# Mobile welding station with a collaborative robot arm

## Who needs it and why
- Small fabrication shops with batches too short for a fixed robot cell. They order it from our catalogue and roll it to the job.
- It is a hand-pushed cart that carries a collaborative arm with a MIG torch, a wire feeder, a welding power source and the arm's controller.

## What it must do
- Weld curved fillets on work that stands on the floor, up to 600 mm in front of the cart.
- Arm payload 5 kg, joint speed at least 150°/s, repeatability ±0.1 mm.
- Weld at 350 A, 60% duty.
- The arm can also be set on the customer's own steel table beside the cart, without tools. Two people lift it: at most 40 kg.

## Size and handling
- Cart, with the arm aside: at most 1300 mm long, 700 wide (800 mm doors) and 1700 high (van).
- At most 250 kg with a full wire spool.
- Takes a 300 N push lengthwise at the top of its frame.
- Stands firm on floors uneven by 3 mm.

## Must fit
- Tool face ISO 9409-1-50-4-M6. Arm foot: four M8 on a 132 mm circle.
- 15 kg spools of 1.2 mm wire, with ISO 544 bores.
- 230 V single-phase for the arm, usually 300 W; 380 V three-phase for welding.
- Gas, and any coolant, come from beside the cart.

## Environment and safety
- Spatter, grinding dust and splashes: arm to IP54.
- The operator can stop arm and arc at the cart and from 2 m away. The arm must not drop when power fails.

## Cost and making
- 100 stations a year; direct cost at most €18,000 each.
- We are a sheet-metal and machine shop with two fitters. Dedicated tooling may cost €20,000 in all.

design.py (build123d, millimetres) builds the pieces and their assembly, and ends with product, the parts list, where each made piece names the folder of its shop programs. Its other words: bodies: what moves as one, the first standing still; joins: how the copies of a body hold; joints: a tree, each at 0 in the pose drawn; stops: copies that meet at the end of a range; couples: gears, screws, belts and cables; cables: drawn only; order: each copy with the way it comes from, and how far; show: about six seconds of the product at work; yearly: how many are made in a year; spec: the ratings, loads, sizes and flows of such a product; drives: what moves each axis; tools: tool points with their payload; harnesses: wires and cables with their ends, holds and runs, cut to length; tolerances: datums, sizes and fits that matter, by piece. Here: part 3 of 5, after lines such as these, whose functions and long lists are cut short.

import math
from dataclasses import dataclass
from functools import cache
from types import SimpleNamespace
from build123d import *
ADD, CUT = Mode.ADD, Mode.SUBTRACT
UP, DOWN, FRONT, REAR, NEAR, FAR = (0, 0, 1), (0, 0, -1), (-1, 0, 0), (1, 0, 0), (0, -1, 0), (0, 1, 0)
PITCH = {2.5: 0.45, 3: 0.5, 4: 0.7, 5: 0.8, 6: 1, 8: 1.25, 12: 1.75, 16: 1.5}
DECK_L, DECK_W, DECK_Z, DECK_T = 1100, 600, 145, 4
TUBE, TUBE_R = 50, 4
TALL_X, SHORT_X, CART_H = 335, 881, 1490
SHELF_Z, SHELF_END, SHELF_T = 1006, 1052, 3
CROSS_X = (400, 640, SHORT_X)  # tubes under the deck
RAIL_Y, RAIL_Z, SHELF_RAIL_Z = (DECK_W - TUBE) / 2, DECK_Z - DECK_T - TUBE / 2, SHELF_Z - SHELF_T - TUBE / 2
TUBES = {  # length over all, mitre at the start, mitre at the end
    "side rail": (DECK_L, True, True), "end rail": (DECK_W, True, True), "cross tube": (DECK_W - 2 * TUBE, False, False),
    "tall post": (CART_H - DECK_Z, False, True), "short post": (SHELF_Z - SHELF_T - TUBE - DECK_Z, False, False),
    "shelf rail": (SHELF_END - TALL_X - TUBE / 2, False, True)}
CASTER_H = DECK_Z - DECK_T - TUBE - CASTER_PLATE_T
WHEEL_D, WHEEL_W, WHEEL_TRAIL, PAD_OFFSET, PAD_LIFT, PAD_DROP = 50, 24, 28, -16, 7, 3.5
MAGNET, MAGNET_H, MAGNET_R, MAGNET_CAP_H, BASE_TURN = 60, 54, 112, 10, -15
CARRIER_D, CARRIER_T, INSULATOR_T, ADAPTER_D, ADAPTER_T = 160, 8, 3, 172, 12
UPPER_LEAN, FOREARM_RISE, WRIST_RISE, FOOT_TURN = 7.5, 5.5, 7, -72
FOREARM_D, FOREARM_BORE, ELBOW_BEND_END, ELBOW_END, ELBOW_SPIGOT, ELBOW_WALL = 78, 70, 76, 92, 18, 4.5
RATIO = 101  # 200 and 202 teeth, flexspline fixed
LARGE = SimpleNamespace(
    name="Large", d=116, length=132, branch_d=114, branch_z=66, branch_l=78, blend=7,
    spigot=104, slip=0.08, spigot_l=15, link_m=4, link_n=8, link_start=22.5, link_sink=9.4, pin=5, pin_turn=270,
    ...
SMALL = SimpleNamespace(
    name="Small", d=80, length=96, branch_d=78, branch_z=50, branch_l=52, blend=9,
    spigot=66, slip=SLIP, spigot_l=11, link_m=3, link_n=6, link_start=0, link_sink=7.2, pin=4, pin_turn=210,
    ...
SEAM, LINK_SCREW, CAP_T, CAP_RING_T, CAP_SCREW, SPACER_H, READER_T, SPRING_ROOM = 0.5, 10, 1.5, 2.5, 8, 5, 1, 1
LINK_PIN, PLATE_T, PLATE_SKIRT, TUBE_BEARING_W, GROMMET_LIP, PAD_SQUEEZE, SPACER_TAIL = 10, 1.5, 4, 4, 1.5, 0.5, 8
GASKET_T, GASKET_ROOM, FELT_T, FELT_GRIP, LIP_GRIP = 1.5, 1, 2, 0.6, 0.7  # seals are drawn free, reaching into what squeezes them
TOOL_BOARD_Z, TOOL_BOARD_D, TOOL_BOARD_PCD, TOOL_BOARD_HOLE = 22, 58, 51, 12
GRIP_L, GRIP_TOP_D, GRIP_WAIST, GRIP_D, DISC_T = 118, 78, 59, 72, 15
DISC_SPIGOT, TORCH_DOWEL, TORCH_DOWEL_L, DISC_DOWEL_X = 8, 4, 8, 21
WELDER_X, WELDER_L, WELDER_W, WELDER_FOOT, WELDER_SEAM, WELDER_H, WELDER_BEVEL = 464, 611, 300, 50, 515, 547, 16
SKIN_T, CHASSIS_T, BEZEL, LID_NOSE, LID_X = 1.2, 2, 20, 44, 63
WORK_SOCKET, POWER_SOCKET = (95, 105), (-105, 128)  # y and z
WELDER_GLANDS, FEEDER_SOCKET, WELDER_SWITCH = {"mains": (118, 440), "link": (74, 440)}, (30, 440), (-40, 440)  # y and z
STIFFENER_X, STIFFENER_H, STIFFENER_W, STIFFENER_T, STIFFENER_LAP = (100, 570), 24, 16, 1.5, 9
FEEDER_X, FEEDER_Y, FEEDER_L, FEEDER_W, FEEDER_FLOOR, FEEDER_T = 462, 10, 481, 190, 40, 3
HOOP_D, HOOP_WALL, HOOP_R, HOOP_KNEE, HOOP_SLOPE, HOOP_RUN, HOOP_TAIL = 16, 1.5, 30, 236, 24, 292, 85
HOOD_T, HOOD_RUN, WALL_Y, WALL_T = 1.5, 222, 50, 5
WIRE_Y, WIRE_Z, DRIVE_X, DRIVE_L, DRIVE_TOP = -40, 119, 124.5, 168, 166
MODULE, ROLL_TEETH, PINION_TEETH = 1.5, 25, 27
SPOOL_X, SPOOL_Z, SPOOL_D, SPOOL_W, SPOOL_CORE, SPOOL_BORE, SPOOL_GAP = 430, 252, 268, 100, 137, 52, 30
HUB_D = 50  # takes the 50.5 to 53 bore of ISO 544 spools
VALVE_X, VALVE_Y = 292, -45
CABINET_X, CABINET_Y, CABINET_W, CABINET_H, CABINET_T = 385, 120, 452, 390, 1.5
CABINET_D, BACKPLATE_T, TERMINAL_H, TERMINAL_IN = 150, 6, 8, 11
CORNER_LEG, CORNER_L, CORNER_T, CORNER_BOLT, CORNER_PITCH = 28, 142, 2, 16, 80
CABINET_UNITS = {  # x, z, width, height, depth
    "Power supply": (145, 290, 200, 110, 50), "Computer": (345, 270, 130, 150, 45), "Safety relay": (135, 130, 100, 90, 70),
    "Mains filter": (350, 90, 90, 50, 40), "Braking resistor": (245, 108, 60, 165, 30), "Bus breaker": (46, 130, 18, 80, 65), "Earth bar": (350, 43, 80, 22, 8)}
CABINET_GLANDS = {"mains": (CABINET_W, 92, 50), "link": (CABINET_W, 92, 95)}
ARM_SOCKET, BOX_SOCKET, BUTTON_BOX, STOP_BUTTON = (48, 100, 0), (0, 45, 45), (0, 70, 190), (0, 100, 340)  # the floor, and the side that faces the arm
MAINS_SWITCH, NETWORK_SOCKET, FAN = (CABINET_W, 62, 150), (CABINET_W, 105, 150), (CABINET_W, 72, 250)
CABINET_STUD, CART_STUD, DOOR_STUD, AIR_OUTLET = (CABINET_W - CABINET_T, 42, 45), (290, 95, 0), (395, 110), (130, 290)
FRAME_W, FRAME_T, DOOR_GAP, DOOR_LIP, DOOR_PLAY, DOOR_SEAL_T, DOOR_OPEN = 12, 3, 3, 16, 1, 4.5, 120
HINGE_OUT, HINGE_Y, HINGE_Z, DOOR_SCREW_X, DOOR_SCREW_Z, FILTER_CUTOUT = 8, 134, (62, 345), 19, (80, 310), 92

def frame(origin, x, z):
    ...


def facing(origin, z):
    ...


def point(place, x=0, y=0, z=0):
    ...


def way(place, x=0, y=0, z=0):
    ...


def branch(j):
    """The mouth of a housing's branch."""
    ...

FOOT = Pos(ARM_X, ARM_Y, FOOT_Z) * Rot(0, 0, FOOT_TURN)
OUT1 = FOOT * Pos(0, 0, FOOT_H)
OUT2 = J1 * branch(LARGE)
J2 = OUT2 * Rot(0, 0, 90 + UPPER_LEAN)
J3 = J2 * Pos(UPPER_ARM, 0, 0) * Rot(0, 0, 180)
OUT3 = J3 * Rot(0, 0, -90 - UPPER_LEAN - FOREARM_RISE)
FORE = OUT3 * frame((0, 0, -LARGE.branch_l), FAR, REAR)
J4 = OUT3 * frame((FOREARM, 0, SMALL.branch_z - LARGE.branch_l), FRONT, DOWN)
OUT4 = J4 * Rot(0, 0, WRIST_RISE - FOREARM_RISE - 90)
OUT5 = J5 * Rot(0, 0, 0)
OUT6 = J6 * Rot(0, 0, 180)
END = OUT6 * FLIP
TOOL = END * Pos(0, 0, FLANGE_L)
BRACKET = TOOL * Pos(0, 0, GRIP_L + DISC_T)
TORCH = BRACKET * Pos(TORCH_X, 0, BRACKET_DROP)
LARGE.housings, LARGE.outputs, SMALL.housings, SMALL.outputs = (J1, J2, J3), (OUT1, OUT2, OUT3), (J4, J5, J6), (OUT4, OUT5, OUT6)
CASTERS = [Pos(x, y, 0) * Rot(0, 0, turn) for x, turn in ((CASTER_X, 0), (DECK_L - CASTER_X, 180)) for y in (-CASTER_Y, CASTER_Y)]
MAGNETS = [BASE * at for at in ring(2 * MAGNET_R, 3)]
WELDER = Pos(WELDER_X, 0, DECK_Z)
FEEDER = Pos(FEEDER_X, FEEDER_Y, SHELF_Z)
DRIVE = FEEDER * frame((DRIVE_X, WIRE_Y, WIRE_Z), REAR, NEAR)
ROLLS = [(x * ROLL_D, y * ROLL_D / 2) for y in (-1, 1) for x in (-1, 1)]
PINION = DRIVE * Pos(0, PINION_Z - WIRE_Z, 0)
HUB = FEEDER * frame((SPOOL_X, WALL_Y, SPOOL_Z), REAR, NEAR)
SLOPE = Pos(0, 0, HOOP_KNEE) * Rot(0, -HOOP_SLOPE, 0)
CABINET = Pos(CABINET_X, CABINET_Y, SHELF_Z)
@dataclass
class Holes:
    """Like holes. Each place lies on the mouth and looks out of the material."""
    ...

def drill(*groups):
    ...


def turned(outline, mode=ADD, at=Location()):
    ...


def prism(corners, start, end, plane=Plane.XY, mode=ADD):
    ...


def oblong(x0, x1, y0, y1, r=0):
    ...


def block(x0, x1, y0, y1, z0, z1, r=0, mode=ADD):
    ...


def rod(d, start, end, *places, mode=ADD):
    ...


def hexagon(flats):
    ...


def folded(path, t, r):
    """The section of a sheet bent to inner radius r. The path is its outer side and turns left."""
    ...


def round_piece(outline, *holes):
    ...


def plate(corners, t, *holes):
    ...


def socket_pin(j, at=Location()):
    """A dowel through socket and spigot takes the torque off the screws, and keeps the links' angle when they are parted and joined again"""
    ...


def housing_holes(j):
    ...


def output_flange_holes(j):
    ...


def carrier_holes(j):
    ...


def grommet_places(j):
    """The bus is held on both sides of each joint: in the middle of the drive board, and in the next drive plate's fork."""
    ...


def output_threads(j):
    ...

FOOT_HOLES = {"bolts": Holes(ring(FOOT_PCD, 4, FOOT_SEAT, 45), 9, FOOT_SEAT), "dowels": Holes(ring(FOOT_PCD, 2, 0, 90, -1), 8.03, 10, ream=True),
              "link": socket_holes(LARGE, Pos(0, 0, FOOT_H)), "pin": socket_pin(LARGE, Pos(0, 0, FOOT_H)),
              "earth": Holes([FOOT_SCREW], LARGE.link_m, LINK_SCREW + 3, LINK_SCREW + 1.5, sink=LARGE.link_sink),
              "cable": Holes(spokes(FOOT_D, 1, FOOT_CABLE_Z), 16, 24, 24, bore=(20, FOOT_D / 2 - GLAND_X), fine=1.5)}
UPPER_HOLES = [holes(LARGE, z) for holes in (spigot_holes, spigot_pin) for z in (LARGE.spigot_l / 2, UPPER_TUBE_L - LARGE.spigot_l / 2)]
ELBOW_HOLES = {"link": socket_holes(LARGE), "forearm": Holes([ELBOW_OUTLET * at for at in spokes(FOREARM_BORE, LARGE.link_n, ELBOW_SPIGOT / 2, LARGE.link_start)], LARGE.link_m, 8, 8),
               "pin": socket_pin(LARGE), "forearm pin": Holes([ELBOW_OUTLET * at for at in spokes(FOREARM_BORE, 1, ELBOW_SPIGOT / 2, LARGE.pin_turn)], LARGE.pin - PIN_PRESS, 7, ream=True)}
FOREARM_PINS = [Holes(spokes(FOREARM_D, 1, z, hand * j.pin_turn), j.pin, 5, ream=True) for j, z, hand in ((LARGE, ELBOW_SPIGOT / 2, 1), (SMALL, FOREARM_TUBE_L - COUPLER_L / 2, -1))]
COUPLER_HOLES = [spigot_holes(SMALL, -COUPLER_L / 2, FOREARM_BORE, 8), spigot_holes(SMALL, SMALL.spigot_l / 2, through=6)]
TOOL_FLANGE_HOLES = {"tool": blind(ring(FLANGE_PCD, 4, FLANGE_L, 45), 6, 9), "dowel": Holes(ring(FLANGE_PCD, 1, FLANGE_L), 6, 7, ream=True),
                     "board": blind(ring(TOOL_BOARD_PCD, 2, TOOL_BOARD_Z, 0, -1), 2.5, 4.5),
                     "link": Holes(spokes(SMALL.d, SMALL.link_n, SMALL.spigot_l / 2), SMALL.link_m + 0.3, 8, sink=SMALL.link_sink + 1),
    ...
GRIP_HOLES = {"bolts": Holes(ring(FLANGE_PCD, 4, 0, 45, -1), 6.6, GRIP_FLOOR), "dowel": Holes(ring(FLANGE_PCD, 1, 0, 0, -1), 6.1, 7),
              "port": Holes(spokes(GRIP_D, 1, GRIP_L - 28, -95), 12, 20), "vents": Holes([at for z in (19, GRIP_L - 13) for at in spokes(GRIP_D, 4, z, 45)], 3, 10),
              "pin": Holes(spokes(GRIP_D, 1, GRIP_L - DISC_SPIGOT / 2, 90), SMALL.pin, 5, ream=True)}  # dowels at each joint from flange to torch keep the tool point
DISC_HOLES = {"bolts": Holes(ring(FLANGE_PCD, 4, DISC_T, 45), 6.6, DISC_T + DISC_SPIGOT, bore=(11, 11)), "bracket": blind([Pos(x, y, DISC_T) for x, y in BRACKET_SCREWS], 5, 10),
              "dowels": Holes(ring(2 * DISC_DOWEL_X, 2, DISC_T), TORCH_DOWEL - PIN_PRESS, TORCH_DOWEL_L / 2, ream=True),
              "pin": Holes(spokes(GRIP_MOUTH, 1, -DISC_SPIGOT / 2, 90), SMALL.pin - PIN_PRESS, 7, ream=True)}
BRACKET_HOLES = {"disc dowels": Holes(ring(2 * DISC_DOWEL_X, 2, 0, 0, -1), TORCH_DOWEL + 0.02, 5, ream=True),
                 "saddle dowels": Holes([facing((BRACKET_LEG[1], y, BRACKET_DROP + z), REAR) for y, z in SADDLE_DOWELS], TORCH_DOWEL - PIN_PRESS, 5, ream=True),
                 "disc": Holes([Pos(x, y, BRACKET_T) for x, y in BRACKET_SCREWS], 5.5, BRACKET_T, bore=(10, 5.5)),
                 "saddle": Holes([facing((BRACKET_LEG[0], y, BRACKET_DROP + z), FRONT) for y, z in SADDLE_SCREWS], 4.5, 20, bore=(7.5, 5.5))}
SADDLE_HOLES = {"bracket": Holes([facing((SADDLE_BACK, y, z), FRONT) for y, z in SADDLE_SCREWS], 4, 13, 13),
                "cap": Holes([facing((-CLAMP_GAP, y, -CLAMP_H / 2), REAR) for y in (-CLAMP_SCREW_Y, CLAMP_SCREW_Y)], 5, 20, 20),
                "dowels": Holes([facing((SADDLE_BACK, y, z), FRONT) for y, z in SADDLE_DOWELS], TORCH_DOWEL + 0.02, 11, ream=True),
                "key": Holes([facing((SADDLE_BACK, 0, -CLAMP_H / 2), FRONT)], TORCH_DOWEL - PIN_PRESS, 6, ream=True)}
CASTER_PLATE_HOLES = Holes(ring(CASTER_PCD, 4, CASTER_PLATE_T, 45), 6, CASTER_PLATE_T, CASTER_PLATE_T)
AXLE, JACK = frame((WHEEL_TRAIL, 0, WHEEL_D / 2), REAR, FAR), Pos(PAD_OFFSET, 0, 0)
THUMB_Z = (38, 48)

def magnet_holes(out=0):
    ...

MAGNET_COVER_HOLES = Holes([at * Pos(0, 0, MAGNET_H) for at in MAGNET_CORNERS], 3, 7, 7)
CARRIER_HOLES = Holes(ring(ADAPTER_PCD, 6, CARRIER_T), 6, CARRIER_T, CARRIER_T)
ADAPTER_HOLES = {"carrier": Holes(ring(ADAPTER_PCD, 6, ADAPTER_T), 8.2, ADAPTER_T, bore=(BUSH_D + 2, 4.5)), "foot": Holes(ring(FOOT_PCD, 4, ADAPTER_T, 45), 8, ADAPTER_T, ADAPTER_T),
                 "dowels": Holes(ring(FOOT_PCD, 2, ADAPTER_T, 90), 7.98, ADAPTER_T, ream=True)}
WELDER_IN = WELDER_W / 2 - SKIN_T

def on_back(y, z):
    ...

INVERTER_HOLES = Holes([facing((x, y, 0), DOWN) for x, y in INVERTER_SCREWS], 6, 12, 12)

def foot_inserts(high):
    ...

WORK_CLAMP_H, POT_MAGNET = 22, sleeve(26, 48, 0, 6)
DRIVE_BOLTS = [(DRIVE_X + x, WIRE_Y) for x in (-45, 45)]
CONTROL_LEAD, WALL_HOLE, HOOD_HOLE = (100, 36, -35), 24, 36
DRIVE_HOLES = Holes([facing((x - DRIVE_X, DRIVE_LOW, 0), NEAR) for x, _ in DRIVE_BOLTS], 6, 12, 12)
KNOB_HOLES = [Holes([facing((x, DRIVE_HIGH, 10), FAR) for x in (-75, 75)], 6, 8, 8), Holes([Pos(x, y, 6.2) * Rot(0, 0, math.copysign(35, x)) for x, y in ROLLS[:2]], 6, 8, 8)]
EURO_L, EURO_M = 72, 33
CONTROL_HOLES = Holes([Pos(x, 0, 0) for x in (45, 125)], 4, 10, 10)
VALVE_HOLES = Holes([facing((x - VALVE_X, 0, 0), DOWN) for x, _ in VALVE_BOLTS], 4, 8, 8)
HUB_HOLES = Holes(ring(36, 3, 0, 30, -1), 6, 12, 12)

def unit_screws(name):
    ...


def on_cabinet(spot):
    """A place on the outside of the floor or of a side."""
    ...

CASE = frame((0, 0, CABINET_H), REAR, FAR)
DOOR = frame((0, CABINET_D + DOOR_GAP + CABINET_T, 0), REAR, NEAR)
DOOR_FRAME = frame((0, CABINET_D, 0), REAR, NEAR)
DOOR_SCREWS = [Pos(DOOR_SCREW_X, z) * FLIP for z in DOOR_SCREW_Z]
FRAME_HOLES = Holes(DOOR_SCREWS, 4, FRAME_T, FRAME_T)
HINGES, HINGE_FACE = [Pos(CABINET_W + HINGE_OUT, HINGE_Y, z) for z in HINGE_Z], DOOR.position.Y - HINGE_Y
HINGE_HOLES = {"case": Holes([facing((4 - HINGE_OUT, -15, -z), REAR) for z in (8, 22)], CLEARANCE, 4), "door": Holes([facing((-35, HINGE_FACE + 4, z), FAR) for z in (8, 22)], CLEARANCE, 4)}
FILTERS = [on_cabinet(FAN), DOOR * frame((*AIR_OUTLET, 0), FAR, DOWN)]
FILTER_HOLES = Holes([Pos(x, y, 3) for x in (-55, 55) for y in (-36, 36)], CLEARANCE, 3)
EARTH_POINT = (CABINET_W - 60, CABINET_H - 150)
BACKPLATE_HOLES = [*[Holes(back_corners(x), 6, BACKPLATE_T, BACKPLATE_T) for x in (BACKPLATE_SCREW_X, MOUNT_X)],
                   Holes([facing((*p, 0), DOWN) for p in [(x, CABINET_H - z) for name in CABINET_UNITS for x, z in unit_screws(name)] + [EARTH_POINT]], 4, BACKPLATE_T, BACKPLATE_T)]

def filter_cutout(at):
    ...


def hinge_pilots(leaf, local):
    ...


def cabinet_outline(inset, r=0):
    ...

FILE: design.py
def make_cabinet_corner():
    """Spot-welded into a corner, it closes the gap and ties the walls together. The lower two take the bolts."""
    with BuildPart() as angle:
        prism(folded([(0, CORNER_LEG), (0, 0), (CORNER_LEG, 0)], CORNER_T, CORNER_T), -CORNER_L / 2, CORNER_L / 2, Plane.XZ)
        drill(Holes([Pos(CORNER_BOLT, side * CORNER_PITCH / 2, CORNER_T) for side in (-1, 1)], 6.6, CORNER_T))
    return angle.part


def make_cabinet_door():
    """Its lips reach back over the cabinet's top and sides"""
    out, low, relief = CABINET_T + DOOR_PLAY, 2, 2 * CABINET_T
    with BuildPart() as door:
        prism(folded([(-out, DOOR_LIP), (-out, 0), (CABINET_W + out, 0), (CABINET_W + out, DOOR_LIP)], CABINET_T, CABINET_T), relief - CABINET_H - out, -low, Plane.XZ)
        prism(folded([(low, 0), (CABINET_H + out, 0), (CABINET_H + out, DOOR_LIP)], CABINET_T, CABINET_T), relief - out, CABINET_W + out - relief, Plane.YZ)
        drill(Holes(DOOR_SCREWS, 5, CABINET_T), hinge_pilots("door", DOOR.inverse()))
        filter_cutout(DOOR.inverse() * FILTERS[1])
    return door.part


def make_door_seal():
    with BuildPart() as seal:
        prism(cabinet_outline(CABINET_T + 1, 2), 0, DOOR_SEAL_T)
        prism(cabinet_outline(CABINET_T + FRAME_W - 1, 2), 0, DOOR_SEAL_T, mode=CUT)
    return seal.part


def make_hinge_leaf():
    """The cabinet's half of a corner hinge, with the pin and the lug that stops the open door"""
    with BuildPart() as leaf:
        prism([(-HINGE_OUT, -22), (4 - HINGE_OUT, -22), (4 - HINGE_OUT, -8), (0, -4), (0, 0), (-HINGE_OUT, 0)], -30, 0)
        turned([(0, -30), (10, -30), (10, 0), (5, 0), (5, 30.2), (8, 30.2), (8, 32), (0, 32)])
        stop = Plane(Rot(0, 0, 90 - DOOR_OPEN))
        prism(oblong(0, 12, -4, 0), -8, -0.5, stop)
        prism(oblong(6, 12, -4, 0), -8, 12, stop)
        drill(HINGE_HOLES["case"])
    return leaf.part


def make_hinge_arm():
    """The door's half, which reaches round the lip on to the door's face"""
    lip = CABINET_T + DOOR_PLAY + 0.5 - HINGE_OUT
    with BuildPart() as arm:
        prism([(lip, 0), (0, 0), (0, HINGE_FACE + 4, 3), (-44, HINGE_FACE + 4), (-44, HINGE_FACE), (lip, HINGE_FACE)], 0, 30)
        rod(10, 0, 30)
        rod(5.1, 0, 30, mode=CUT)
        drill(HINGE_HOLES["door"])
    return arm.part


def make_air_filter(depth):
    """A louvred grille over a filter mat; the deeper one holds the fan"""
    half = FILTER_CUTOUT / 2 - 0.5
    with BuildPart() as grille:
        block(-62, 62, -52, 52, 0, 3, 5)
        block(-48, 48, -48, 48, 3, 8, 3)
        block(-half, half, -half, half, -depth, 0, 3)
        for x in range(-40, 41, 10):
            block(x - 3, x + 3, -42, 42, 2, 8, 1, CUT)
        rod(78, -depth, 5 - depth, mode=CUT)
        drill(FILTER_HOLES)
    return grille.part


BOX_L, BOX_W, BOX_H = 150, 62, 32


def make_button_box():
    """Emergency stop, reset, start and hold. It goes with the operator, and is parked on the cabinet by its magnet"""
    with BuildPart() as box:
        block(-BOX_L / 2, BOX_L / 2, -BOX_W / 2, BOX_W / 2, 0, BOX_H, 12)
        turned([(0, 0), (20, 0), (20, 9), (34, 9), (34, 19, 3), (0, 19)], at=Pos(45, 0, BOX_H))
        rod(16, BOX_H, BOX_H + 3, *[Pos(x, 0) for x in (5, -22, -49)])
        turned(POT_MAGNET, CUT)
    return box.part


def unit_holes(name):
    x0, z0 = CABINET_UNITS[name][:2]
    return Holes([facing((x - x0, 0, z - z0), NEAR) for x, z in unit_screws(name)], 4.5, 2.5)


def make_cabinet_unit(name):
    _, _, w, h, depth = CABINET_UNITS[name]
    with BuildPart() as unit:
        prism(oblong(-w / 2, w / 2, -h / 2, h / 2, 2), -depth, 0, Plane.XZ)
        prism(oblong(-w / 2 - 14, w / 2 + 14, -h / 2, h / 2, 2), -2.5, 0, Plane.XZ)
        for z in (TERMINAL_IN - h / 2, h / 2 - TERMINAL_IN):
            block(4 - w / 2, w / 2 - 4, depth, depth + TERMINAL_H, z - 6, z + 6)
        drill(unit_holes(name))
    return unit.part


def make_earth_stud(tail):
    with BuildPart() as stud:
        prism(hexagon(10), 0, 6)
        rod(4, -tail, 16)
    return stud.part


def make_mains_switch():
    with BuildPart() as switch:
        turned([(0, -36), (21, -36), (21, -14), (22, -14), (22, 0), (30, 0), (30, 9, 1), (0, 9)])
        block(-14, 14, -3.5, 3.5, 9, 22, 2)
    return switch.part


def make_stop_button():
    return round_piece([(0, -40), (20, -40), (20, -14), (22, -14), (22, 0), (30, 0), (30, 9), (20, 9), (20, 14), (40, 14), (40, 24, 4), (0, 24)])


def make_switch_nut():
    return plate(hexagon(27), 6, Holes([Pos(0, 0, 6)], 22, 6))


# Places of the smaller parts

END_RAILS = [(TUBE / 2, RAIL_Z, FRONT), (DECK_L - TUBE / 2, RAIL_Z, REAR), (SHELF_END - TUBE / 2, SHELF_RAIL_Z, REAR), (TALL_X, CART_H - TUBE / 2, UP)]
CROSS_TUBES = [(x, RAIL_Z) for x in CROSS_X] + [(TALL_X, SHELF_RAIL_Z)]
ADAPTER = FOOT * Pos(0, 0, -ADAPTER_T)
FOOT_GLAND = FOOT * FOOT_HOLES["cable"].seats[0]
TOOL_BOARD = OUT6 * Pos(0, 0, -TOOL_BOARD_Z)
BUTTON, TOOL_SOCKET = (END * TOOL_FLANGE_HOLES[name].seats[0] for name in ("button", "socket"))
INVERTER = WELDER * Pos(0, 0, WELDER_FOOT + CHASSIS_T)
POWER_OUTLET, WORK_OUTLET = WELDER * frame((WELDER_L, *POWER_SOCKET), FAR, REAR), WELDER * frame((-BEZEL, *WORK_SOCKET), NEAR, FRONT)
GLANDS = [(WELDER * on_back(*p), CHASSIS_T) for p in WELDER_GLANDS.values()] + [(CABINET * on_cabinet(p), CABINET_T) for p in CABINET_GLANDS.values()]
EURO = FEEDER * frame((DRIVE_X - DRIVE_L / 2, WIRE_Y, WIRE_Z), UP, FRONT)
CONTROL = FEEDER * SLOPE * Pos(0, 4, HOOP_D / 2)
VALVE = FEEDER * Pos(VALVE_X, VALVE_Y, FEEDER_FLOOR)
UNITS = {name: CABINET * Pos(size[0], CABINET_T + BACKPLATE_T, size[1]) for name, size in CABINET_UNITS.items()}
TIE_MOUNTS = [frame((TALL_X + 10, RAIL_Y - TUBE / 2, z), DOWN, NEAR) for z in (740, 320)]
EARTH = CABINET * CASE * Pos(*EARTH_POINT, CABINET_T + BACKPLATE_T)
STOP, SWITCH, NETWORK, ARM_OUTLET, BOX_OUTLET, BOX = (CABINET * on_cabinet(p) for p in (STOP_BUTTON, MAINS_SWITCH, NETWORK_SOCKET, ARM_SOCKET, BOX_SOCKET, BUTTON_BOX))
FEEDER_OUTLET, ISOLATOR = (WELDER * frame((WELDER_L, *p), FAR, REAR) for p in (FEEDER_SOCKET, WELDER_SWITCH))
STIFFENERS = [WELDER * frame((sum(STIFFENER_X) / 2, side * WELDER_IN, WELDER_SEAM + STIFFENER_LAP - STIFFENER_H), UP, (0, -side, 0)) for side in (-1, 1)]
WORK_CLAMP = Pos(1045, 0, DECK_Z)  # parked under the welder
CORNERS = [CABINET * frame((x, CABINET_D / 2, z), across, up) for z, up in ((CABINET_T, UP), (CABINET_H - CABINET_T, DOWN)) for x, across in ((CABINET_T, REAR), (CABINET_W - CABINET_T, FRONT))]
DRIVE_SCREWS = [FEEDER * facing((*p, FEEDER_FLOOR - FEEDER_T), DOWN) for p in DRIVE_BOLTS]
WALL_GROMMET = CONTROL * facing((CONTROL_LEAD[0], WALL_Y + WALL_T - 4, CONTROL_LEAD[2]), FAR)
WELD_STUDS = {  # each piece of touchable metal has its own earth; the wire leaves along x
    "Shelf plate-1": CABINET * Pos(CART_STUD), "Cabinet-1": CABINET * frame(CABINET_STUD, UP, FRONT), "Cabinet door-1": CABINET * DOOR * frame((*DOOR_STUD, CABINET_T), NEAR, UP),
    "Welder chassis-1": INVERTER * frame((575, 60, 0), FRONT, UP), "Welder near side-1": WELDER * frame((545, -WELDER_IN, 480), DOWN, FAR),
    "Welder far side-1": WELDER * frame((480, WELDER_IN, 385), REAR, NEAR), "Welder lid-1": WELDER * frame((490, -80, WELDER_H - SKIN_T), FAR, DOWN)}


# The product's lists

def some(name, count, lot=0, first=1):
    """The names of one lot of so many copies."""
    return [f"{name}-{first + lot * count + k}" for k in range(count)]


def threads(*groups):
    return [{"male": False, "d": h.d, "pitch": h.pitch, "from": point(at), "to": point(at, 0, 0, -h.thread)} for h in groups if h.thread for at in h.places]


def thread(male, d, pitch, start, end, at=Location()):
    return {"male": male, "d": d, "pitch": pitch, "from": point(at, 0, 0, start), "to": point(at, 0, 0, end)}


def put(names, come=UP, travel=60, **more):
    return {"put": [names] if isinstance(names, str) else names, "from": list(come), "travel": travel, **more}


def put_each(names, places, within=Location(), travel=25):
    return [put(name, way(within * at, z=1), travel) for name, at in zip(names, places)]


def group(name, first, *steps):
    return {"group": name, "steps": [{"put": [first] if isinstance(first, str) else first}, *steps]}


ALU, ALU_HARD, ALU_CAST, STEEL, SHEET = "aluminium 6061-T6", "aluminium 7075-T6", "aluminium A356", "mild steel S235", "steel DC01"
WHITE, BLACK, BLUE, LIGHT_BLUE, GREY = "#e6e6e0 paint", "#26272b paint", "#16307f paint", "#1c4fb4 paint", "#bcc6c6 paint"

MADE = {
    **{name.capitalize(): (STEEL, BLACK) for name in TUBES}, "Deck plate": (STEEL, BLACK), "Keeper plate": (STEEL, BLACK), "Shelf plate": (STEEL, BLACK), "Caster plate": (STEEL, BLACK, CASTER_PLATE_HOLES),
    "Base web": (STEEL, "#6e6c66 paint"), "Carrier plate": (STEEL, "#6e6c66 paint", CARRIER_HOLES), "Insulator": ("phenolic laminate", "#3a3528 plastic"),
    "Adapter disc": ("stainless steel 304", "stainless steel", *ADAPTER_HOLES.values()),
    "Foot": (ALU, WHITE, *FOOT_HOLES.values()), "Upper arm tube": (ALU, WHITE, *UPPER_HOLES), "Seam band": ("silicone", "#8b8d92 rubber"), "Elbow": (ALU_CAST, WHITE, *ELBOW_HOLES.values()),
    "Forearm tube": (ALU, WHITE), "Forearm coupler": (ALU_HARD, "aluminium", *COUPLER_HOLES),
    "Tool flange": (ALU_HARD, "aluminium", *TOOL_FLANGE_HOLES.values()), "Light ring": ("silicone", "#8ff0c4 plastic"), "Tool board": ("FR4", "green plastic"),
    "Torch spacer": (ALU, WHITE), "Torch disc": (ALU, "aluminium", *DISC_HOLES.values()), "Torch bracket": (ALU, "aluminium"),
    "Clamp saddle": (ALU, "aluminium", *SADDLE_HOLES.values()), "Clamp cap": (ALU, "aluminium"),
    "Welder chassis": (SHEET, BLACK), "Welder back": (STEEL, BLACK), "Welder near side": (SHEET, BLUE), "Welder far side": (SHEET, BLUE), "Welder lid": (SHEET, BLUE),
    "Side stiffener": (SHEET, BLUE), "Welder front": (STEEL, BLACK), "Welder brow": (STEEL, BLACK), "Welder fascia": (STEEL, BLACK),
    "Drive insulator": ("phenolic laminate", "#3a3528 plastic"), "Feeder base": (STEEL, LIGHT_BLUE), "Feeder hoop": (STEEL, LIGHT_BLUE), "Feeder hood": (SHEET, LIGHT_BLUE), "Feeder wall": (STEEL, BLUE),
    "Cabinet": (SHEET, GREY), "Cabinet corner": (STEEL, GREY), "Cabinet frame": (STEEL, GREY, FRAME_HOLES), "Cabinet door": (STEEL, GREY), "Backplate": (ALU, "aluminium", *BACKPLATE_HOLES)}
LOCKED = " with thread lock"  # pre-coated, where screws ride on the arm or the cart's wheels shake them
STANDARD = {
    **dict.fromkeys(["Caster screw", "Magnet screw", "Inverter screw", "Spindle screw", "Welder foot screw", "Anchor screw"], "ISO4762 M6x12" + LOCKED),
    **{name: size + LOCKED for name, size in {
        "Adapter screw": "ISO4762 M6x22", "Wire drive screw": "ISO4762 M6x16", "Foot bolt": "ISO4762 M8x22", "Board screw": "ISO4762 M3x5", "Tool board screw": "ISO4762 M2.5x6",
        "Spacer bolt": "ISO4762 M6x130", "Bracket screw": "ISO4762 M5x20", "Saddle screw": "ISO4762 M4x20", "Clamp screw": "ISO4762 M5x20", "Feeder foot screw": "ISO7380 M6x12",
        "Valve screw": "ISO4762 M4x8", "Unit screw": "ISO4762 M4x8", "Backplate screw": "ISO7380 M6x8"}.items()},
    **dict.fromkeys(["Panel screw", "Side screw", "Lid screw", "Hinge screw", "Filter screw"], "TAPPING 4.8x13"), "Handle screw": "TAPPING 4.8x19", "Door screw": "ISO4762 M4x8", "Bonding screw": "ISO10642 M4x10",
    "Magnet cover screw": "ISO4762 M3x12", "Foot dowel": "ISO2338 8x16", "Tool dowel": "ISO2338 6x12", "Torch dowel": f"ISO2338 {TORCH_DOWEL}x{TORCH_DOWEL_L}", "Control screw": "ISO4762 M4x10", "Cabinet bolt": "ISO4762 M6x16", "Cabinet nut": "ISO7040 M6"}


def bought(name, finish, material, grams, *tapped):
    return {"bought": name, "finish": finish, "material": material, "grams": grams, **({"threads": list(tapped)} if tapped else {})}


def bought_standoff(high, tail=5):
    return bought(f"hexagon standoff M3 x {high} + {tail}, male and female", "brass", "brass", 0.2 * high, thread(True, 3, 0.5, 0, -tail), thread(False, 3, 0.5, high, high - min(high - 0.5, 6)))


CASTER, SWITCH_MAGNET = "levelling caster, wheel 50, plate 90 x 90, 250 kg", "switchable permanent magnet 60 x 60, N52, 3 kN, with lever and detent"
MIG_TORCH, WIRE_DRIVE = "liquid-cooled robot MIG torch 350 A", "four-roll wire drive with 24 V 80 W worm gearbox motor, encoder and Euro socket"
SPOOL_HUB, WIRE_SPOOL = f"spool hub {HUB_D} mm, with friction brake", "spool D270 of 1.2 mm welding wire, 15 kg"
ISOLATING_SWITCH, DOOR_HINGE = "three-pole main switch 400 V 32 A, lockable, for a 22 mm hole", f"screw-on corner hinge with {DOOR_OPEN} degree stop"
MAGNET_CLAMP, HAND_BOX = "work clamp 400 A with ring magnet and M10 stud", "button box with two-channel emergency stop, reset, start and hold keys, holding magnet and M12 lead"
STUD = thread(True, 6, 1, 0, -6)
BOUGHT = {
    "Caster top": bought(CASTER, "zinc steel", "steel", 330), "Caster body": bought(CASTER, "#d9d2b8 paint", "aluminium", 420, thread(False, 12, 1.75, 19, THUMB_Z[0] - PAD_DROP, JACK)),
    "Caster wheel": bought(CASTER, "black plastic", "PA6", 55), "Caster thumbwheel": bought(CASTER, "#a8242c plastic", "steel", 60, thread(True, 12, 1.75, 11, THUMB_Z[0])),
    "Caster pad": bought(CASTER, "black rubber", "rubber NBR", 30),
    "Magnet": bought(SWITCH_MAGNET, "#5c605c paint", "steel", 1450, *threads(magnet_holes(), MAGNET_COVER_HOLES)), "Magnet cover": bought(SWITCH_MAGNET, "#e0b800 paint", "aluminium", 50),
    "Magnet lever": bought(SWITCH_MAGNET, "blackened steel", "steel", 100), "Insulating bush": bought("insulating shoulder bush M6", "#3a3528 plastic", "phenolic laminate", 0.5),
    "Adapter bush": bought("glass-epoxy insulating sleeve M6 with collar 18 x 2", "#b8c078 plastic", "FR4", 1.2), "Adapter washer": bought("large washer 6.4 x 18 x 1.6, 300 HV", "zinc steel", "steel", 2.8),
    "Conduit strap": bought("hook-and-loop fabric band 40 wide", "black fabric", "fabric", 20),
    **dict.fromkeys(["Conduit holder", "Conduit holder lid"], bought("sliding holder with hinged lid for 32 mm conduit", "black plastic", "PA6", 18)),
    "Tube plug": bought("ribbed plug for 16 mm tube", "black plastic", "LDPE", 1),
    "Tie mount": bought("self-adhesive cable tie mount 20 x 20", "black plastic", "PA6", 1),
    "Foot gland": bought("low cable gland M16 x 1.5 with pressure screw, for 7 to 9.5 mm", "black plastic", "PA6", 5, thread(True, 16, 1.5, 0, -10)),
    "Socket grommet": bought(WIRE_DRIVE, "black rubber", "rubber NBR", 10), "Wall grommet": bought(f"rubber grommet 15 x {WALL_HOLE}", "black rubber", "rubber NBR", 4),
    "Guide button": bought("push button M12, 24 V 0.1 A, with leads", "stainless steel", "stainless steel", 8, thread(True, 12, 1, 0, -16)),
    "Tool socket": bought("M8 panel socket, 24 V 1.5 A, with leads", "nickel", "brass", 6, thread(True, 8, 1, 0, -16)),
    "Torch body": bought(MIG_TORCH, "black plastic", "PA6-GF30", 260), "Torch neck": bought(MIG_TORCH, "black plastic", "copper", 190), "Tip holder": bought(MIG_TORCH, "brass", "brass", 35),
    "Contact tip": bought(MIG_TORCH, "copper", "copper", 12), "Gas nozzle": bought(MIG_TORCH, "nickel", "copper", 60), "Torch plug": bought("Euro torch plug with ring nut and cable support", "black plastic", "PA6-GF30", 320, thread(False, EURO_M, 2, 0, 14)),
    "Welder foot": bought("machine foot 64 x 52 x 50 with an M6 steel insert at each end", "black plastic", "PA6-GF30", 200, *threads(foot_inserts(WELDER_FOOT))),
    "Welder handle": bought("bow handle for welder cases, 244 centres, 1 kN", "black plastic", "PA6-GF30", 140),
    "Welder switch": bought(ISOLATING_SWITCH, "black plastic", "PA6", 190, thread(True, 22, 1, 0, 7)), "Welder switch knob": bought(ISOLATING_SWITCH, "#c81e1e plastic", "PA6", 15, thread(False, 22, 1, 0, 8)),
    "Work clamp": bought(MAGNET_CLAMP, "brass", "brass", 360), "Work clamp magnet": bought(MAGNET_CLAMP, "nickel", "steel", 58),
    "Cable socket": bought("M23 panel socket, 7 poles, 20 A, with solder cups", "nickel", "brass", 45, thread(True, 20, 1.5, 0, -10)), "Cable socket nut": bought("lock nut M20 x 1.5", "nickel", "brass", 11, thread(False, 20, 1.5, 0, 5)),
    "Inverter": bought("MIG inverter power unit 380 V 3-phase, 350 A at 60%, with breaker, rectifier, bridge, transformer, choke and fan", "aluminium", "aluminium", 35000, *threads(INVERTER_HOLES)),
    "Welder panel": bought("welder control panel with displays and knobs", "#8c8c92 plastic", "ABS", 300),
    "Power socket": bought("welding panel socket 70-95, 400 A, red", "#b01c2c plastic", "brass", 110, thread(True, 24, 1.5, 0, -18)),
    "Work socket": bought("welding panel socket 70-95, 400 A, black", "black plastic", "brass", 110, thread(True, 24, 1.5, 0, -18)),
    "Socket nut": bought("lock nut M24 x 1.5", "black plastic", "PA6-GF30", 8, thread(False, 24, 1.5, 0, 7)), "Weld plug": bought("angled welding plug 70-95, 400 A", "black plastic", "brass", 120),
    "Mains gland": bought("cable gland M20 x 1.5 for 7 to 13 mm", "black plastic", "PA6", 12, thread(True, 20, 1.5, 0, -8)), "Mains gland nut": bought("lock nut M20 x 1.5", "black plastic", "PA6", 3, thread(False, 20, 1.5, 0, 5)),
    "Gland": bought("cable gland M16 x 1.5 for 5 to 10 mm", "black plastic", "PA6", 8, thread(True, 16, 1.5, 0, -8)), "Gland nut": bought("lock nut M16 x 1.5", "black plastic", "PA6", 2, thread(False, 16, 1.5, 0, 5)),
    "Feeder foot": bought("tapered rubber mount 24 x 37 with an M6 steel insert at each end", "black rubber", "rubber NBR", 25, *threads(foot_inserts(FEEDER_FLOOR - FEEDER_T))),
    "Wire drive body": bought(WIRE_DRIVE, "aluminium", "aluminium", 950, *threads(DRIVE_HOLES, *KNOB_HOLES)), "Front pressure arm": bought(WIRE_DRIVE, "aluminium", "steel", 90, thread(False, 6, 1, 14, 6, Pos(*ROLLS[2]))),
    "Rear pressure arm": bought(WIRE_DRIVE, "aluminium", "steel", 90, thread(False, 6, 1, 14, 6, Pos(*ROLLS[3]))), "Feed roll": bought(WIRE_DRIVE, "steel", "hardened steel", 150), "Roll keeper": bought(WIRE_DRIVE, "zinc steel", "steel", 35, STUD),
    "Roll knob": bought(WIRE_DRIVE, "#c8283c plastic", "PA6", 4, STUD), "Tension knob": bought(WIRE_DRIVE, "black plastic", "PA6", 30, STUD), "Wire drive cover": bought(WIRE_DRIVE, "clear", "PC", 70),
    "Feed pinion": bought(WIRE_DRIVE, "steel", "hardened steel", 160), "Feed motor": bought(WIRE_DRIVE, "black paint", "steel", 2100), "Feed encoder": bought(WIRE_DRIVE, "#77796f plastic", "ABS", 50),
    "Torch socket": bought(WIRE_DRIVE, "brass", "brass", 200, thread(True, EURO_M, 2, EURO_L - 4, EURO_L + 14)),
    "Hose coupling": bought("bulkhead quick coupling M12 for coolant hose", "brass", "brass", 35, thread(True, 12, 1, 0, -14)), "Coupling nut": bought("lock nut M12 x 1", "brass", "brass", 6, thread(False, 12, 1, 0, 5)),
    "Feeder control": bought("feeder control box 24 V, with jog and gas test keys", "black plastic", "ABS", 400, *threads(CONTROL_HOLES)),
    "Gas valve": bought("gas solenoid valve 24 V 5 W", "#1a2450 plastic", "brass", 130, *threads(VALVE_HOLES)),
    "Spool spindle": bought(SPOOL_HUB, "blackened steel", "steel", 600, *threads(HUB_HOLES)), "Spool hub": bought(SPOOL_HUB, "black plastic", "PA6-GF30", 190, thread(True, 40, 3, SPOOL_GAP + SPOOL_W - 1, SPOOL_GAP + SPOOL_W + 12)),
    "Spool nut": bought("spool retaining nut M40 x 3", "black plastic", "PA6-GF30", 35, thread(False, 40, 3, 0, 14)),
    "Spool": bought(WIRE_SPOOL, "#2c2c30 plastic", "PS", 650), "Wire pack": bought(WIRE_SPOOL, "#4a3428 paint", "steel", 15000),
    **{name: bought(what, finish, "aluminium", grams) for name, what, finish, grams in (
        ("Power supply", "power supply 230 V to 48 V 1000 W, with a 24 V 3 A auxiliary output", "aluminium", 1500),
        ("Computer", "robot control computer 24 V 25 W, with CAN, Ethernet and 16 + 16 I/O", "black paint", 900),
        ("Safety relay", "two-channel safety relay with monitored reset, 48 V 30 A contactors, a 48 V output fused at 2.5 A, two enabling contacts and a 52 V brake chopper", "#d8b400 plastic", 500),
        ("Mains filter", "mains filter 230 V 10 A with fuse", "zinc steel", 250), ("Braking resistor", "braking resistor 3.9 ohm 200 W", "aluminium", 520))},
    "Bus breaker": bought("two-pole circuit breaker 60 V DC, 13 A, curve C", "#d0d0cc plastic", "PA6", 120), "Earth bar": bought("earth terminal bar, 6 ways", "nickel", "brass", 180),
    "Mains switch": bought("two-pole rotary mains switch 22 mm, 250 V 10 A", "black plastic", "PA6", 45, thread(True, 22, 1, 0, -14)),
    "Emergency stop button": bought("emergency stop button 22 mm, two break contacts", "#c81e1e plastic", "PA6", 60, thread(True, 22, 1, 0, -14)),
    "Button box": bought(HAND_BOX, "#d8b400 plastic", "ABS", 220), "Button box magnet": bought(HAND_BOX, "nickel", "steel", 58),
    "Box socket": bought("M12 panel socket, 8 poles, 2 A, with leads", "nickel", "brass", 22, thread(True, 16, 1.5, 0, -10)), "Box socket nut": bought("lock nut M16 x 1.5", "nickel", "brass", 8, thread(False, 16, 1.5, 0, 5)),
    "Network socket": bought("sealed RJ45 panel coupler for a 22 mm hole", "black plastic", "PA6", 18, thread(True, 22, 1, 0, -10)),
    "Filter fan": bought("filter fan 24 V 4 W, 25 m3/h, IP54, for a 92 mm cut-out", "#c8ccc8 plastic", "ABS", 260), "Outlet filter": bought("outlet filter IP54, for a 92 mm cut-out", "#c8ccc8 plastic", "ABS", 90),
    "Hinge leaf": bought(DOOR_HINGE, "black paint", "steel", 45), "Hinge arm": bought(DOOR_HINGE, "black paint", "steel", 70),
    "Door seal": bought(f"self-adhesive EPDM sponge strip 10 x {DOOR_SEAL_T}", "black rubber", "foam", 10),
    "Mount plug": bought("set screw M6 x 6 with thread lock", "blackened steel", "steel", 1, thread(True, 6, 1, 0, -6)),
    "Earth stud": bought("earthing stud M4 with nut and serrated washer", "nickel", "brass", 6, thread(True, 4, 0.7, 0, 0.5 - BACKPLATE_T)),
    "Weld stud": bought("earthing weld stud M4 with nut and serrated washer", "steel", "steel", 6),
    "Switch nut": bought("lock nut M22 x 1", "black plastic", "PA6", 3, thread(False, 22, 1, 0, 6)), "Board spacer": bought_standoff(SPACER_H, SPACER_TAIL)}

for j, size, motor, hold, grams in ((LARGE, 25, "85 x 21, 48 V 580 W, 1.85 N m", 1.5, (150, 400, 400, 230, 150, 540, 220, 260, 35)), (SMALL, 14, "50 x 10, 48 V 100 W, 0.3 N m", 0.35, (50, 130, 130, 60, 40, 105, 35, 70, 8))):
    n, reducer = j.name, f"high-torque strain wave reducer size {size}, ratio 100, hat type, with crossed roller output bearing, {j.gear_torque[0]} N m on average and {j.gear_torque[1]} N m repeated peak"
    servo, brake, encoder = f"frameless servo motor {motor}", f"spring-applied brake {j.brake} mm, 48 V {j.brake_watts} W, {hold} N m", f"dual absolute magnetic ring encoder, {j.tube} bore"
    MADE |= {f"{n} housing": (ALU_CAST, WHITE, *housing_holes(j).values()), f"{n} output flange": (ALU_HARD, "aluminium", *output_flange_holes(j).values()),
             f"{n} motor shaft": ("alloy steel 42CrMo4", "steel"), f"{n} cable tube": ("stainless steel 304", "stainless steel"), f"{n} bearing carrier": (ALU, "aluminium", *carrier_holes(j).values()),
             f"{n} drive plate": (ALU, "aluminium"), f"{n} drive board": ("FR4", "green plastic"), f"{n} cap gasket": ("foam", "black rubber"), f"{n} cap": ("PA12", "#e6e6e0 plastic"), f"{n} cap ring": ("PA12", "#f0500f plastic")}
    STANDARD |= {f"{n} motor bearing inner": f"BEARING {j.bearing}", f"{n} motor bearing outer": f"BEARING {j.bearing}", f"{n} carrier screw": f"ISO4762 M{j.small_m}x{j.carrier_screw}{LOCKED}",
                 f"{n} brake screw": f"ISO4762 M{j.small_m}x{j.brake_screw}{LOCKED}", f"{n} gear screw": f"ISO4762 M{j.gear_m}x{j.gear_screw} 12.9{LOCKED}", f"{n} output screw": f"ISO4762 M{j.gear_m}x{j.out_screw} 12.9{LOCKED}",
                 f"{n} cap screw": f"ISO7380 M{j.small_m}x{CAP_SCREW}{LOCKED}"}
    BOUGHT |= {f"{n} {part}": bought(unit, finish, "steel", g) for (part, unit, finish), g in zip((
        ("flexspline", reducer, "steel"), ("output bearing outer", reducer, "steel"), ("output bearing inner", reducer, "steel"), ("circular spline", reducer, "steel"),
        ("wave generator", reducer, "steel"), ("stator", servo, "copper"), ("rotor", servo, "nickel"), ("brake", brake, "blackened steel"), ("brake disc", brake, "steel")), grams)}
    BOUGHT[f"{n} output bearing inner"]["threads"] = threads(output_threads(j))
    BOUGHT |= {f"{n} motor encoder ring": bought(encoder, "blackened steel", "steel", j.tube), f"{n} output encoder ring": bought(encoder, "blackened steel", "steel", 5),
               f"{n} encoder reader": bought(f"encoder read-head board {j.board_d} mm, 3.3 V, SPI", "green plastic", "FR4", j.board_d / 6), f"{n} standoff": bought_standoff(j.post_h),
               f"{n} shaft seal": bought(f"shaft lip seal {j.shaft} x {j.seal_d} x {j.seal_w}", "black rubber", "rubber NBR", 2),
               f"{n} output seal": bought(f"rotary lip seal {j.spigot} x {j.gear}", "black rubber", "rubber NBR", 3),
               f"{n} felt ring": bought(f"felt sealing ring {j.tube} x {j.shaft} x {FELT_T}", "#d8d4c4 fabric", "felt", 0.2),
               **{f"{n} tube bearing {race}": bought(f"thin ball bearing {j.tube_bearing} ZZ, {j.tube_seat} x {j.tube_bearing_d} x {TUBE_BEARING_W}", "steel", "hardened steel", j.tube_seat / 8) for race in ("inner", "outer")},
               f"{n} gap pad": bought(f"soft thermal gap pad {SPACER_H + PAD_SQUEEZE} mm, 6 W/m K, insulating", "#9098b0 rubber", "silicone", j.board_d / 14),
               **{f"{n} {where} grommet": bought(f"split rubber grommet {j.bundle} x {j.board_hole}", "black rubber", "rubber NBR", 0.4) for where in grommet_places(j)},
               f"{n} link pin": bought(f"dowel pin {j.pin} m6 x {LINK_PIN} with puller thread", WHITE, "hardened steel", j.pin / 4),
               f"{n} wave washer": bought(f"bearing preload wave washer for a {j.bearing_d} bore", "steel", "spring steel", 1),
               f"{n} link screw": {"bought": f"ISO10642 M{j.link_m}x{LINK_SCREW}{LOCKED}", "finish": WHITE}}

# The six modules: size, number among its size, name, body of the housing, body of the output, range from this pose
# The ranges are the arm's own. Within them it can meet deck, posts and welder, which the controller's work zone has to forbid
ELBOW_BEND = 90 - UPPER_LEAN - FOREARM_RISE
MODULES = [(LARGE, 0, "base", "shoulder", "cart", (-175, 175)), (LARGE, 1, "shoulder", "upper arm", "shoulder", (-175 - UPPER_LEAN, 175 - UPPER_LEAN)),
           (LARGE, 2, "elbow", "upper arm", "forearm", (-160 - ELBOW_BEND, 160 - ELBOW_BEND)),
           (SMALL, 0, "wrist 1", "forearm", "wrist link 1", (FOREARM_RISE - WRIST_RISE - 175, FOREARM_RISE - WRIST_RISE + 175)),
           (SMALL, 1, "wrist 2", "wrist link 1", "wrist link 2", (-265, 85)), (SMALL, 2, "wrist 3", "wrist link 2", "flange", (-175, 175))]
BODIES = {name: [] for name in ("cart", "shoulder", "upper arm", "forearm", "wrist link 1", "wrist link 2", "flange")}
JOINS, JOINTS, COUPLES, DRIVES, STOPS, MODULE_STEPS, CAP_STEPS = [], [], [], [], [], {}, []

for number, (j, k, name, case, output, travel) in enumerate(MODULES):
    lot = lambda part, count: some(f"{j.name} {part}", count, k)
    one = lambda *parts: [lot(part, 1)[0] for part in parts]
    at, inward = j.housings[k], number < 2
    rear, front, far = way(at, z=1), way(at, z=-1), j.length + 30
    inner, outer, spacers, screws = lot("motor bearing inner", 2), lot("motor bearing outer", 2), some("Board spacer", 3, number), some("Board screw", 3, number)
    BODIES[case] += (one("housing", "shaft seal", "stator", "wave washer", "bearing carrier", "brake", "flexspline", "output bearing outer", "output seal", "encoder reader", "drive plate", "tube bearing outer",
                         "gap pad", "drive board", "shaft grommet", "branch grommet", "cap gasket", "cap", "cap ring")
                     + outer + spacers + screws + lot("carrier screw", 4) + lot("brake screw", 3) + lot("gear screw", j.gear_n) + lot("standoff", 3) + lot("cap screw", 4))
    BODIES[output] += one("output flange", "output bearing inner", "circular spline", "cable tube", "felt ring", "output encoder ring", "tube bearing inner") + lot("output screw", j.gear_n)
    BODIES[f"{name} rotor"] = one("motor shaft", "rotor", "wave generator", "brake disc", "motor encoder ring") + inner
    JOINS += [[*one(a, b), how] for a, b, how in (
        ("stator", "housing", "glue"), ("shaft seal", "housing", "press"), ("output seal", "housing", "press"), ("rotor", "motor shaft", "glue"), ("wave generator", "motor shaft", "press"),
        ("brake disc", "motor shaft", "press"), ("motor encoder ring", "motor shaft", "press"), ("cable tube", "output flange", "press"), ("output encoder ring", "cable tube", "press"),
        ("tube bearing inner", "cable tube", "press"), ("gap pad", "drive plate", "glue"))]  # of the brake disc only the hub is pressed on, and the disc floats on its splines
    JOINS += [[race, *one("motor shaft"), "press"] for race in inner]
    # The front bearing takes the wave generator's thrust both ways: its outer ring is bonded in the bare seat (medium-strength anaerobic retaining compound for 150 C, with activator).
    # The rear outer ring slides; the wave washer preloads both bearings, and holds the front one on its shoulder while it cures
    JOINS.append([outer[0], *one("housing"), "glue"])
    JOINTS += [{"name": name, "type": "hinge", "on": output if inward else case, "moves": case if inward else output, "at": point(at), "axis": rear, "range": list(travel)},
               {"name": f"{name} rotor", "type": "hinge", "on": case, "moves": f"{name} rotor", "at": point(at, z=j.stack[0]), "axis": rear}]
    COUPLES.append({"follows": f"{name} rotor", "drive": name, "ratio": -RATIO if inward else RATIO, "between": one("wave generator", "flexspline" if inward else "circular spline"), "unit": True})
    DRIVES.append({"joint": name, "by": one("stator", "rotor"), "rated": j.rated, "peak": j.peak, "speed": 180, "brake": True})
    MODULE_STEPS[name] = [
        group(f"{name} rotor", one("motor shaft"), put(one("rotor"), front, far), put([inner[0], outer[0]], front, far), put([inner[1], outer[1]], rear, far)),
        group(f"{name} output", one("output flange"), put(one("cable tube"), rear, 30), put(one("felt ring"), rear, far)),
        group(f"{name} module", one("housing"), put(one("shaft seal"), front, far), put(one("stator"), rear, far), put(f"@{name} rotor", rear, far),
              put(one("wave washer"), rear, far), put(one("bearing carrier"), rear, far), put(lot("carrier screw", 4), rear, far),
              put(one("brake", "brake disc"), rear, far), put(lot("brake screw", 3), rear, far),
              put(one("flexspline", "output bearing outer", "output bearing inner", "circular spline", "wave generator"), front, far), put(lot("gear screw", j.gear_n), front, far),
              put(one("motor encoder ring"), rear, far),  # pressed on while the shaft's front end can still stand on an anvil
              put(one("output seal"), front, far), put(f"@{name} output", front, far), put(lot("output screw", j.gear_n), front, far),
              put(one("output encoder ring"), rear, far), put(lot("standoff", 3), rear, far), put(one("encoder reader"), rear, far), put(one("drive plate"), rear, far),
              put(one("tube bearing inner", "tube bearing outer"), rear, far), put(spacers, rear, far), put(one("gap pad"), rear, far), put(one("drive board"), rear, far), put(screws, rear, far))]
    CAP_STEPS += [put(one("shaft grommet", "branch grommet"), rear, 30), put(one("cap gasket"), rear, 30), put(one("cap"), rear, 30), put(one("cap ring"), rear, 30), put(lot("cap screw", 4), rear, 30)]

# The joints between the links: the place of each one's dowel, and the spigot that it is pressed into
LARGE.pins = [*[(at * socket_pin(LARGE).places[0], spigot) for at, spigot in (
    (OUT1, "Large output flange-1"), (OUT2, "Large output flange-2"), (J2 * branch(LARGE), "Upper arm tube-1"), (J3 * branch(LARGE), "Upper arm tube-1"), (OUT3, "Large output flange-3"))],
    (FORE * Pos(0, 0, ELBOW_END) * FOREARM_PINS[0].places[0], "Elbow-1")]
SMALL.pins = [(FORE * Pos(0, 0, ELBOW_END) * FOREARM_PINS[1].places[0], "Forearm coupler-1"),
              *[(at * socket_pin(SMALL).places[0], spigot) for at, spigot in ((J4 * branch(SMALL), "Forearm coupler-1"), (OUT4, "Small output flange-1"), (OUT5, "Small output flange-2"))],
              (END * TOOL_FLANGE_HOLES["pin"].places[0] * Pos(0, 0, -1), "Small output flange-3"), (TOOL * GRIP_HOLES["pin"].places[0], "Torch disc-1")]
JOINS += [[f"{j.name} link pin-{k}", spigot, "press"] for j in (LARGE, SMALL) for k, (_, spigot) in enumerate(j.pins, 1)]
LARGE_LINKS, SMALL_LINKS = ([[f"{j.name} link pin-{k + 1}", *some(f"{j.name} link screw", j.link_n, k)] for k in range(6)] for j in (LARGE, SMALL))
TORCH_DOWELS = [*[(TOOL * Pos(0, 0, GRIP_L) * at, "Torch disc-1") for at in DISC_HOLES["dowels"].places], *[(BRACKET * at, "Torch bracket-1") for at in BRACKET_HOLES["saddle dowels"].places],
                (TORCH * SADDLE_HOLES["key"].places[0] * Pos(0, 0, -TORCH_DOWEL_L / 2), "Clamp saddle-1")]
JOINS += [[f"Torch dowel-{k}", seat, "press"] for k, (_, seat) in enumerate(TORCH_DOWELS, 1)]
TORCH_PARTS = ["Torch body-1", "Torch neck-1", "Tip holder-1", "Contact tip-1", "Gas nozzle-1"]
BODIES["cart"].insert(0, "Deck plate-1")
BODIES["shoulder"] += LARGE_LINKS[1]
BODIES["upper arm"] += ["Upper arm tube-1", *some("Seam band", 2), *LARGE_LINKS[2], *LARGE_LINKS[3]]
BODIES["forearm"] += ["Elbow-1", "Forearm tube-1", "Forearm coupler-1", "Conduit strap-1", "Conduit holder-1", "Conduit holder lid-1", *LARGE_LINKS[4], *LARGE_LINKS[5], *SMALL_LINKS[0], *SMALL_LINKS[1]]
BODIES["wrist link 1"] += SMALL_LINKS[2]
BODIES["wrist link 2"] += SMALL_LINKS[3]
BODIES["flange"] += ["Tool flange-1", "Light ring-1", "Tool board-1", "Guide button-1", "Tool socket-1", "Tool dowel-1", "Torch spacer-1", "Torch disc-1", "Torch bracket-1", "Clamp saddle-1", "Clamp cap-1",
                     *TORCH_PARTS, *SMALL_LINKS[4], "Small link pin-6", *some("Torch dowel", 5), *some("Tool board screw", 2), *some("Spacer bolt", 4), *some("Bracket screw", 4), *some("Saddle screw", 4), *some("Clamp screw", 2)]

for k, at in enumerate(CASTERS, 1):
    BODIES |= {f"caster {k}": [f"Caster body-{k}"], f"caster wheel {k}": [f"Caster wheel-{k}"], f"caster jack {k}": [f"Caster thumbwheel-{k}", f"Caster pad-{k}"]}
    ends = [360 * travel / PITCH[12] for travel in (-PAD_DROP, PAD_LIFT)]  # below 0 the pad lifts the wheel off the floor
    JOINTS += [{"name": f"caster swivel {k}", "type": "hinge", "on": "cart", "moves": f"caster {k}", "at": point(at, z=CASTER_H - 10), "axis": UP},
               {"name": f"caster wheel {k}", "type": "hinge", "on": f"caster {k}", "moves": f"caster wheel {k}", "at": point(at * AXLE), "axis": FAR},
               {"name": f"caster jack {k}", "type": "screw", "on": f"caster {k}", "moves": f"caster jack {k}", "at": point(at * JACK, z=25), "axis": UP, "pitch": PITCH[12], "range": ends}]
    STOPS += [{"joint": f"caster jack {k}", "at": end, "between": [f"Caster thumbwheel-{k}", f"Caster body-{k}"]} for end in ends]
for k, at in enumerate(MAGNETS, 1):
    pair = [f"Magnet lever-{k}", f"Magnet cover-{k}"]
    BODIES[f"magnet lever {k}"] = pair[:1]
    JOINTS.append({"name": f"magnet lever {k}", "type": "hinge", "on": "cart", "moves": f"magnet lever {k}", "at": point(at, z=MAGNET_H + 5), "axis": DOWN, "range": [0, 180], "holds_by": pair})
    STOPS += [{"joint": f"magnet lever {k}", "at": end, "between": pair} for end in (0, 180)]
for k, p in enumerate(ROLLS, 1):
    BODIES[f"feed roll {k}"] = [f"Feed roll-{k}"]
    JOINTS.append({"name": f"feed roll {k}", "type": "hinge", "on": "cart", "moves": f"feed roll {k}", "at": point(DRIVE, *p), "axis": NEAR})
    COUPLES.append({"follows": f"feed roll {k}", "drive": "wire feed" if k < 3 else f"feed roll {k - 2}", "ratio": -PINION_TEETH / ROLL_TEETH if k < 3 else -1,
                    "between": [f"Feed roll-{k}", "Feed pinion-1" if k < 3 else f"Feed roll-{k - 2}"]})
BODIES |= {"feed pinion": ["Feed pinion-1"], "spool": ["Spool hub-1", "Spool-1", "Wire pack-1", "Spool nut-1"]}
JOINTS += [{"name": "wire feed", "type": "hinge", "on": "cart", "moves": "feed pinion", "at": point(PINION), "axis": NEAR},
           {"name": "spool", "type": "hinge", "on": "cart", "moves": "spool", "at": point(HUB, z=70), "axis": NEAR, "holds_by": ["Spool hub-1", "Spool spindle-1"]}]
DRIVES.append({"joint": "wire feed", "by": ["Feed motor-1", "Feed pinion-1"], "rated": 3.5, "peak": 8, "speed": 1000})
DOOR_UNSCREWED = 360 * 6
BODIES["door"] = ["Cabinet door-1", "Door seal-1", "Outlet filter-1", "Weld stud-3", *some("Hinge arm", 2), *some("Hinge screw", 4, 1), *some("Filter screw", 4, 1)]
for k, at in enumerate(DOOR_SCREWS, 1):
    BODIES[f"door screw {k}"] = [f"Door screw-{k}"]
    JOINTS.append({"name": f"door screw {k}", "type": "screw", "on": "cart", "moves": f"door screw {k}", "at": point(CABINET * DOOR_FRAME * at), "axis": FAR, "pitch": PITCH[4], "range": [0, DOOR_UNSCREWED], "comes_out": True})
JOINTS.append({"name": "door", "type": "hinge", "on": "cart", "moves": "door", "at": point(CABINET * HINGES[0]), "axis": DOWN, "range": [0, DOOR_OPEN], "after": {f"door screw {k}": DOOR_UNSCREWED for k in (1, 2)}})
STOPS += [{"joint": "door", "at": 0, "between": ["Door seal-1", "Cabinet frame-1"]}, {"joint": "door", "at": DOOR_OPEN, "between": ["Hinge arm-1", "Hinge leaf-1"]}]

STUD_ON = dict(zip(WELD_STUDS, some("Weld stud", len(WELD_STUDS))))
JOINS += [[a, b, "weld"] for a, others in (
    *[(rail, ["Deck plate-1", *some("End rail", 2), *some("Cross tube", 3)]) for rail in some("Side rail", 2)],
    ("Side rail-1", ["Caster plate-1", "Caster plate-3"]), ("Side rail-2", ["Caster plate-2", "Caster plate-4"]), ("End rail-1", some("Caster plate", 2)), ("End rail-2", some("Caster plate", 2, 1)),
    ("Deck plate-1", ["Keeper plate-1", *some("End rail", 2), *some("Cross tube", 3), *some("Tall post", 2), *some("Short post", 2)]),
    *[(f"Tall post-{k}", ["End rail-4", "Cross tube-4", f"Shelf rail-{k}"]) for k in (1, 2)], *[(f"Shelf rail-{k}", [f"Short post-{k}", "End rail-3"]) for k in (1, 2)],
    ("Shelf plate-1", [*some("Shelf rail", 2), "End rail-3", "Cross tube-4"]), ("Carrier plate-1", some("Base web", 3)),
    ("Feeder base-1", ["Feeder hoop-1", "Feeder wall-1"]), ("Feeder hood-1", ["Feeder hoop-1", "Feeder wall-1"]),
    ("Welder chassis-1", ["Welder back-1", "Welder front-1"]), ("Welder front-1", ["Welder brow-1", "Welder fascia-1"]), ("Welder brow-1", ["Welder fascia-1"]),
    ("Welder near side-1", ["Side stiffener-1"]), ("Welder far side-1", ["Side stiffener-2"]),
    ("Cabinet-1", [*some("Cabinet corner", 4), "Cabinet frame-1"]), *[(sheet, [stud]) for sheet, stud in STUD_ON.items()]) for b in others]
JOINS += [*[[name, "Tall post-2", "glue"] for name in some("Tie mount", 2)], *[[name, "Feeder hoop-1", "press"] for name in some("Tube plug", 2)],
          *[[name, "Deck plate-1", "magnet"] for name in some("Magnet", 3)], *[[name, "Adapter disc-1", "press"] for name in some("Foot dowel", 2)],
          ["Door seal-1", "Cabinet door-1", "glue"], ["Button box magnet-1", "Cabinet-1", "magnet"], ["Work clamp magnet-1", "Deck plate-1", "magnet"],
          ["Tool dowel-1", "Tool flange-1", "press"], ["Conduit strap-1", "Forearm tube-1", "tie"],
          ["Seam band-1", "Large housing-2", "press"], ["Seam band-2", "Large housing-3", "press"],  # they hold by their stretch
          ["Conduit holder-1", "Conduit strap-1", "sew"],  # the strap runs through a slot in the holder's foot
          ["Weld plug-1", "Power socket-1", "press"], ["Weld plug-2", "Work socket-1", "press"],  # they lock by a twist
          # Within the bought wire drive, motor and encoder are screwed on, the cover is clipped, and the arms pivot under the knobs' springs
          ["Feed motor-1", "Wire drive body-1", "press"], ["Feed encoder-1", "Feed motor-1", "glue"], ["Wire drive cover-1", "Wire drive body-1", "press"],
          *[[f"{side} pressure arm-1", "Wire drive body-1", "press"] for side in ("Front", "Rear")],
          *[[f"Caster pad-{k}", f"Caster thumbwheel-{k}", "press"] for k in range(1, 5)]]  # the bought caster's pad is captive on its jack screw

WIRE_DRIVE_PARTS = ["Wire drive body-1", *some("Feed roll", 2), *some("Tension knob", 2), "Feed pinion-1", "Feed motor-1", "Feed encoder-1", "Torch socket-1", "Socket grommet-1"]
ALONG_UPPER, ALONG_FORE, ALONG_TOOL, TOOL_OUT = way(J2, x=1), way(FORE, z=1), way(TOOL, z=1), way(TOOL, x=1)


def gland_name(k, part=""):
    return f"Gland{part}-{k}" if k else f"Mains gland{part}-1"


def from_inside(name, place, depth):
    """Comes in by the open far side of a case, and then up to the back of its wall."""
    return {"put": [name], "path": [way(place, z=-depth), [0, 300, 0]]}

def gland_steps(depth, *numbers):
    return [step for k in numbers for step in (put(gland_name(k), way(GLANDS[k][0], z=1), 15), from_inside(gland_name(k, " nut"), GLANDS[k][0], depth))]


def link_steps(j, k, screws, within, travel=25):
    names = (LARGE_LINKS if j is LARGE else SMALL_LINKS)[k]
    return put_each(names, [j.pins[k][0], *[within * at for at in screws]], travel=travel)


def stud_step(sheet):
    return put(STUD_ON[sheet], way(WELD_STUDS[sheet], z=1), 20)


ORDER = [
    {"put": ["Side rail-1"]}, put(some("Cross tube", 3), FAR), put("Side rail-2", FAR), put("End rail-1", FRONT), put("End rail-2", REAR), put(some("Caster plate", 4), DOWN, 20), put("Deck plate-1"), put("Keeper plate-1", DOWN),
    put(some("Tall post", 2) + some("Short post", 2)), put("Cross tube-4", FRONT), put(some("Shelf rail", 2), REAR), put("End rail-3", REAR), put("Shelf plate-1", REAR), put("End rail-4"), stud_step("Shelf plate-1"),
    *[put([f"Caster {part}-{k}" for part in ("top", "body", "wheel", "thumbwheel", "pad")], DOWN, 30) for k in range(1, 5)], put(some("Caster screw", 16), DOWN, 15), put(some("Tie mount", 2), NEAR, 20),

    group("welder lid", "Welder lid-1", stud_step("Welder lid-1")),
    *[group(sheet[:-2].lower(), sheet, put(f"Side stiffener-{k + 1}", way(STIFFENERS[k], z=1), 20), stud_step(sheet)) for k, sheet in enumerate(("Welder near side-1", "Welder far side-1"))],
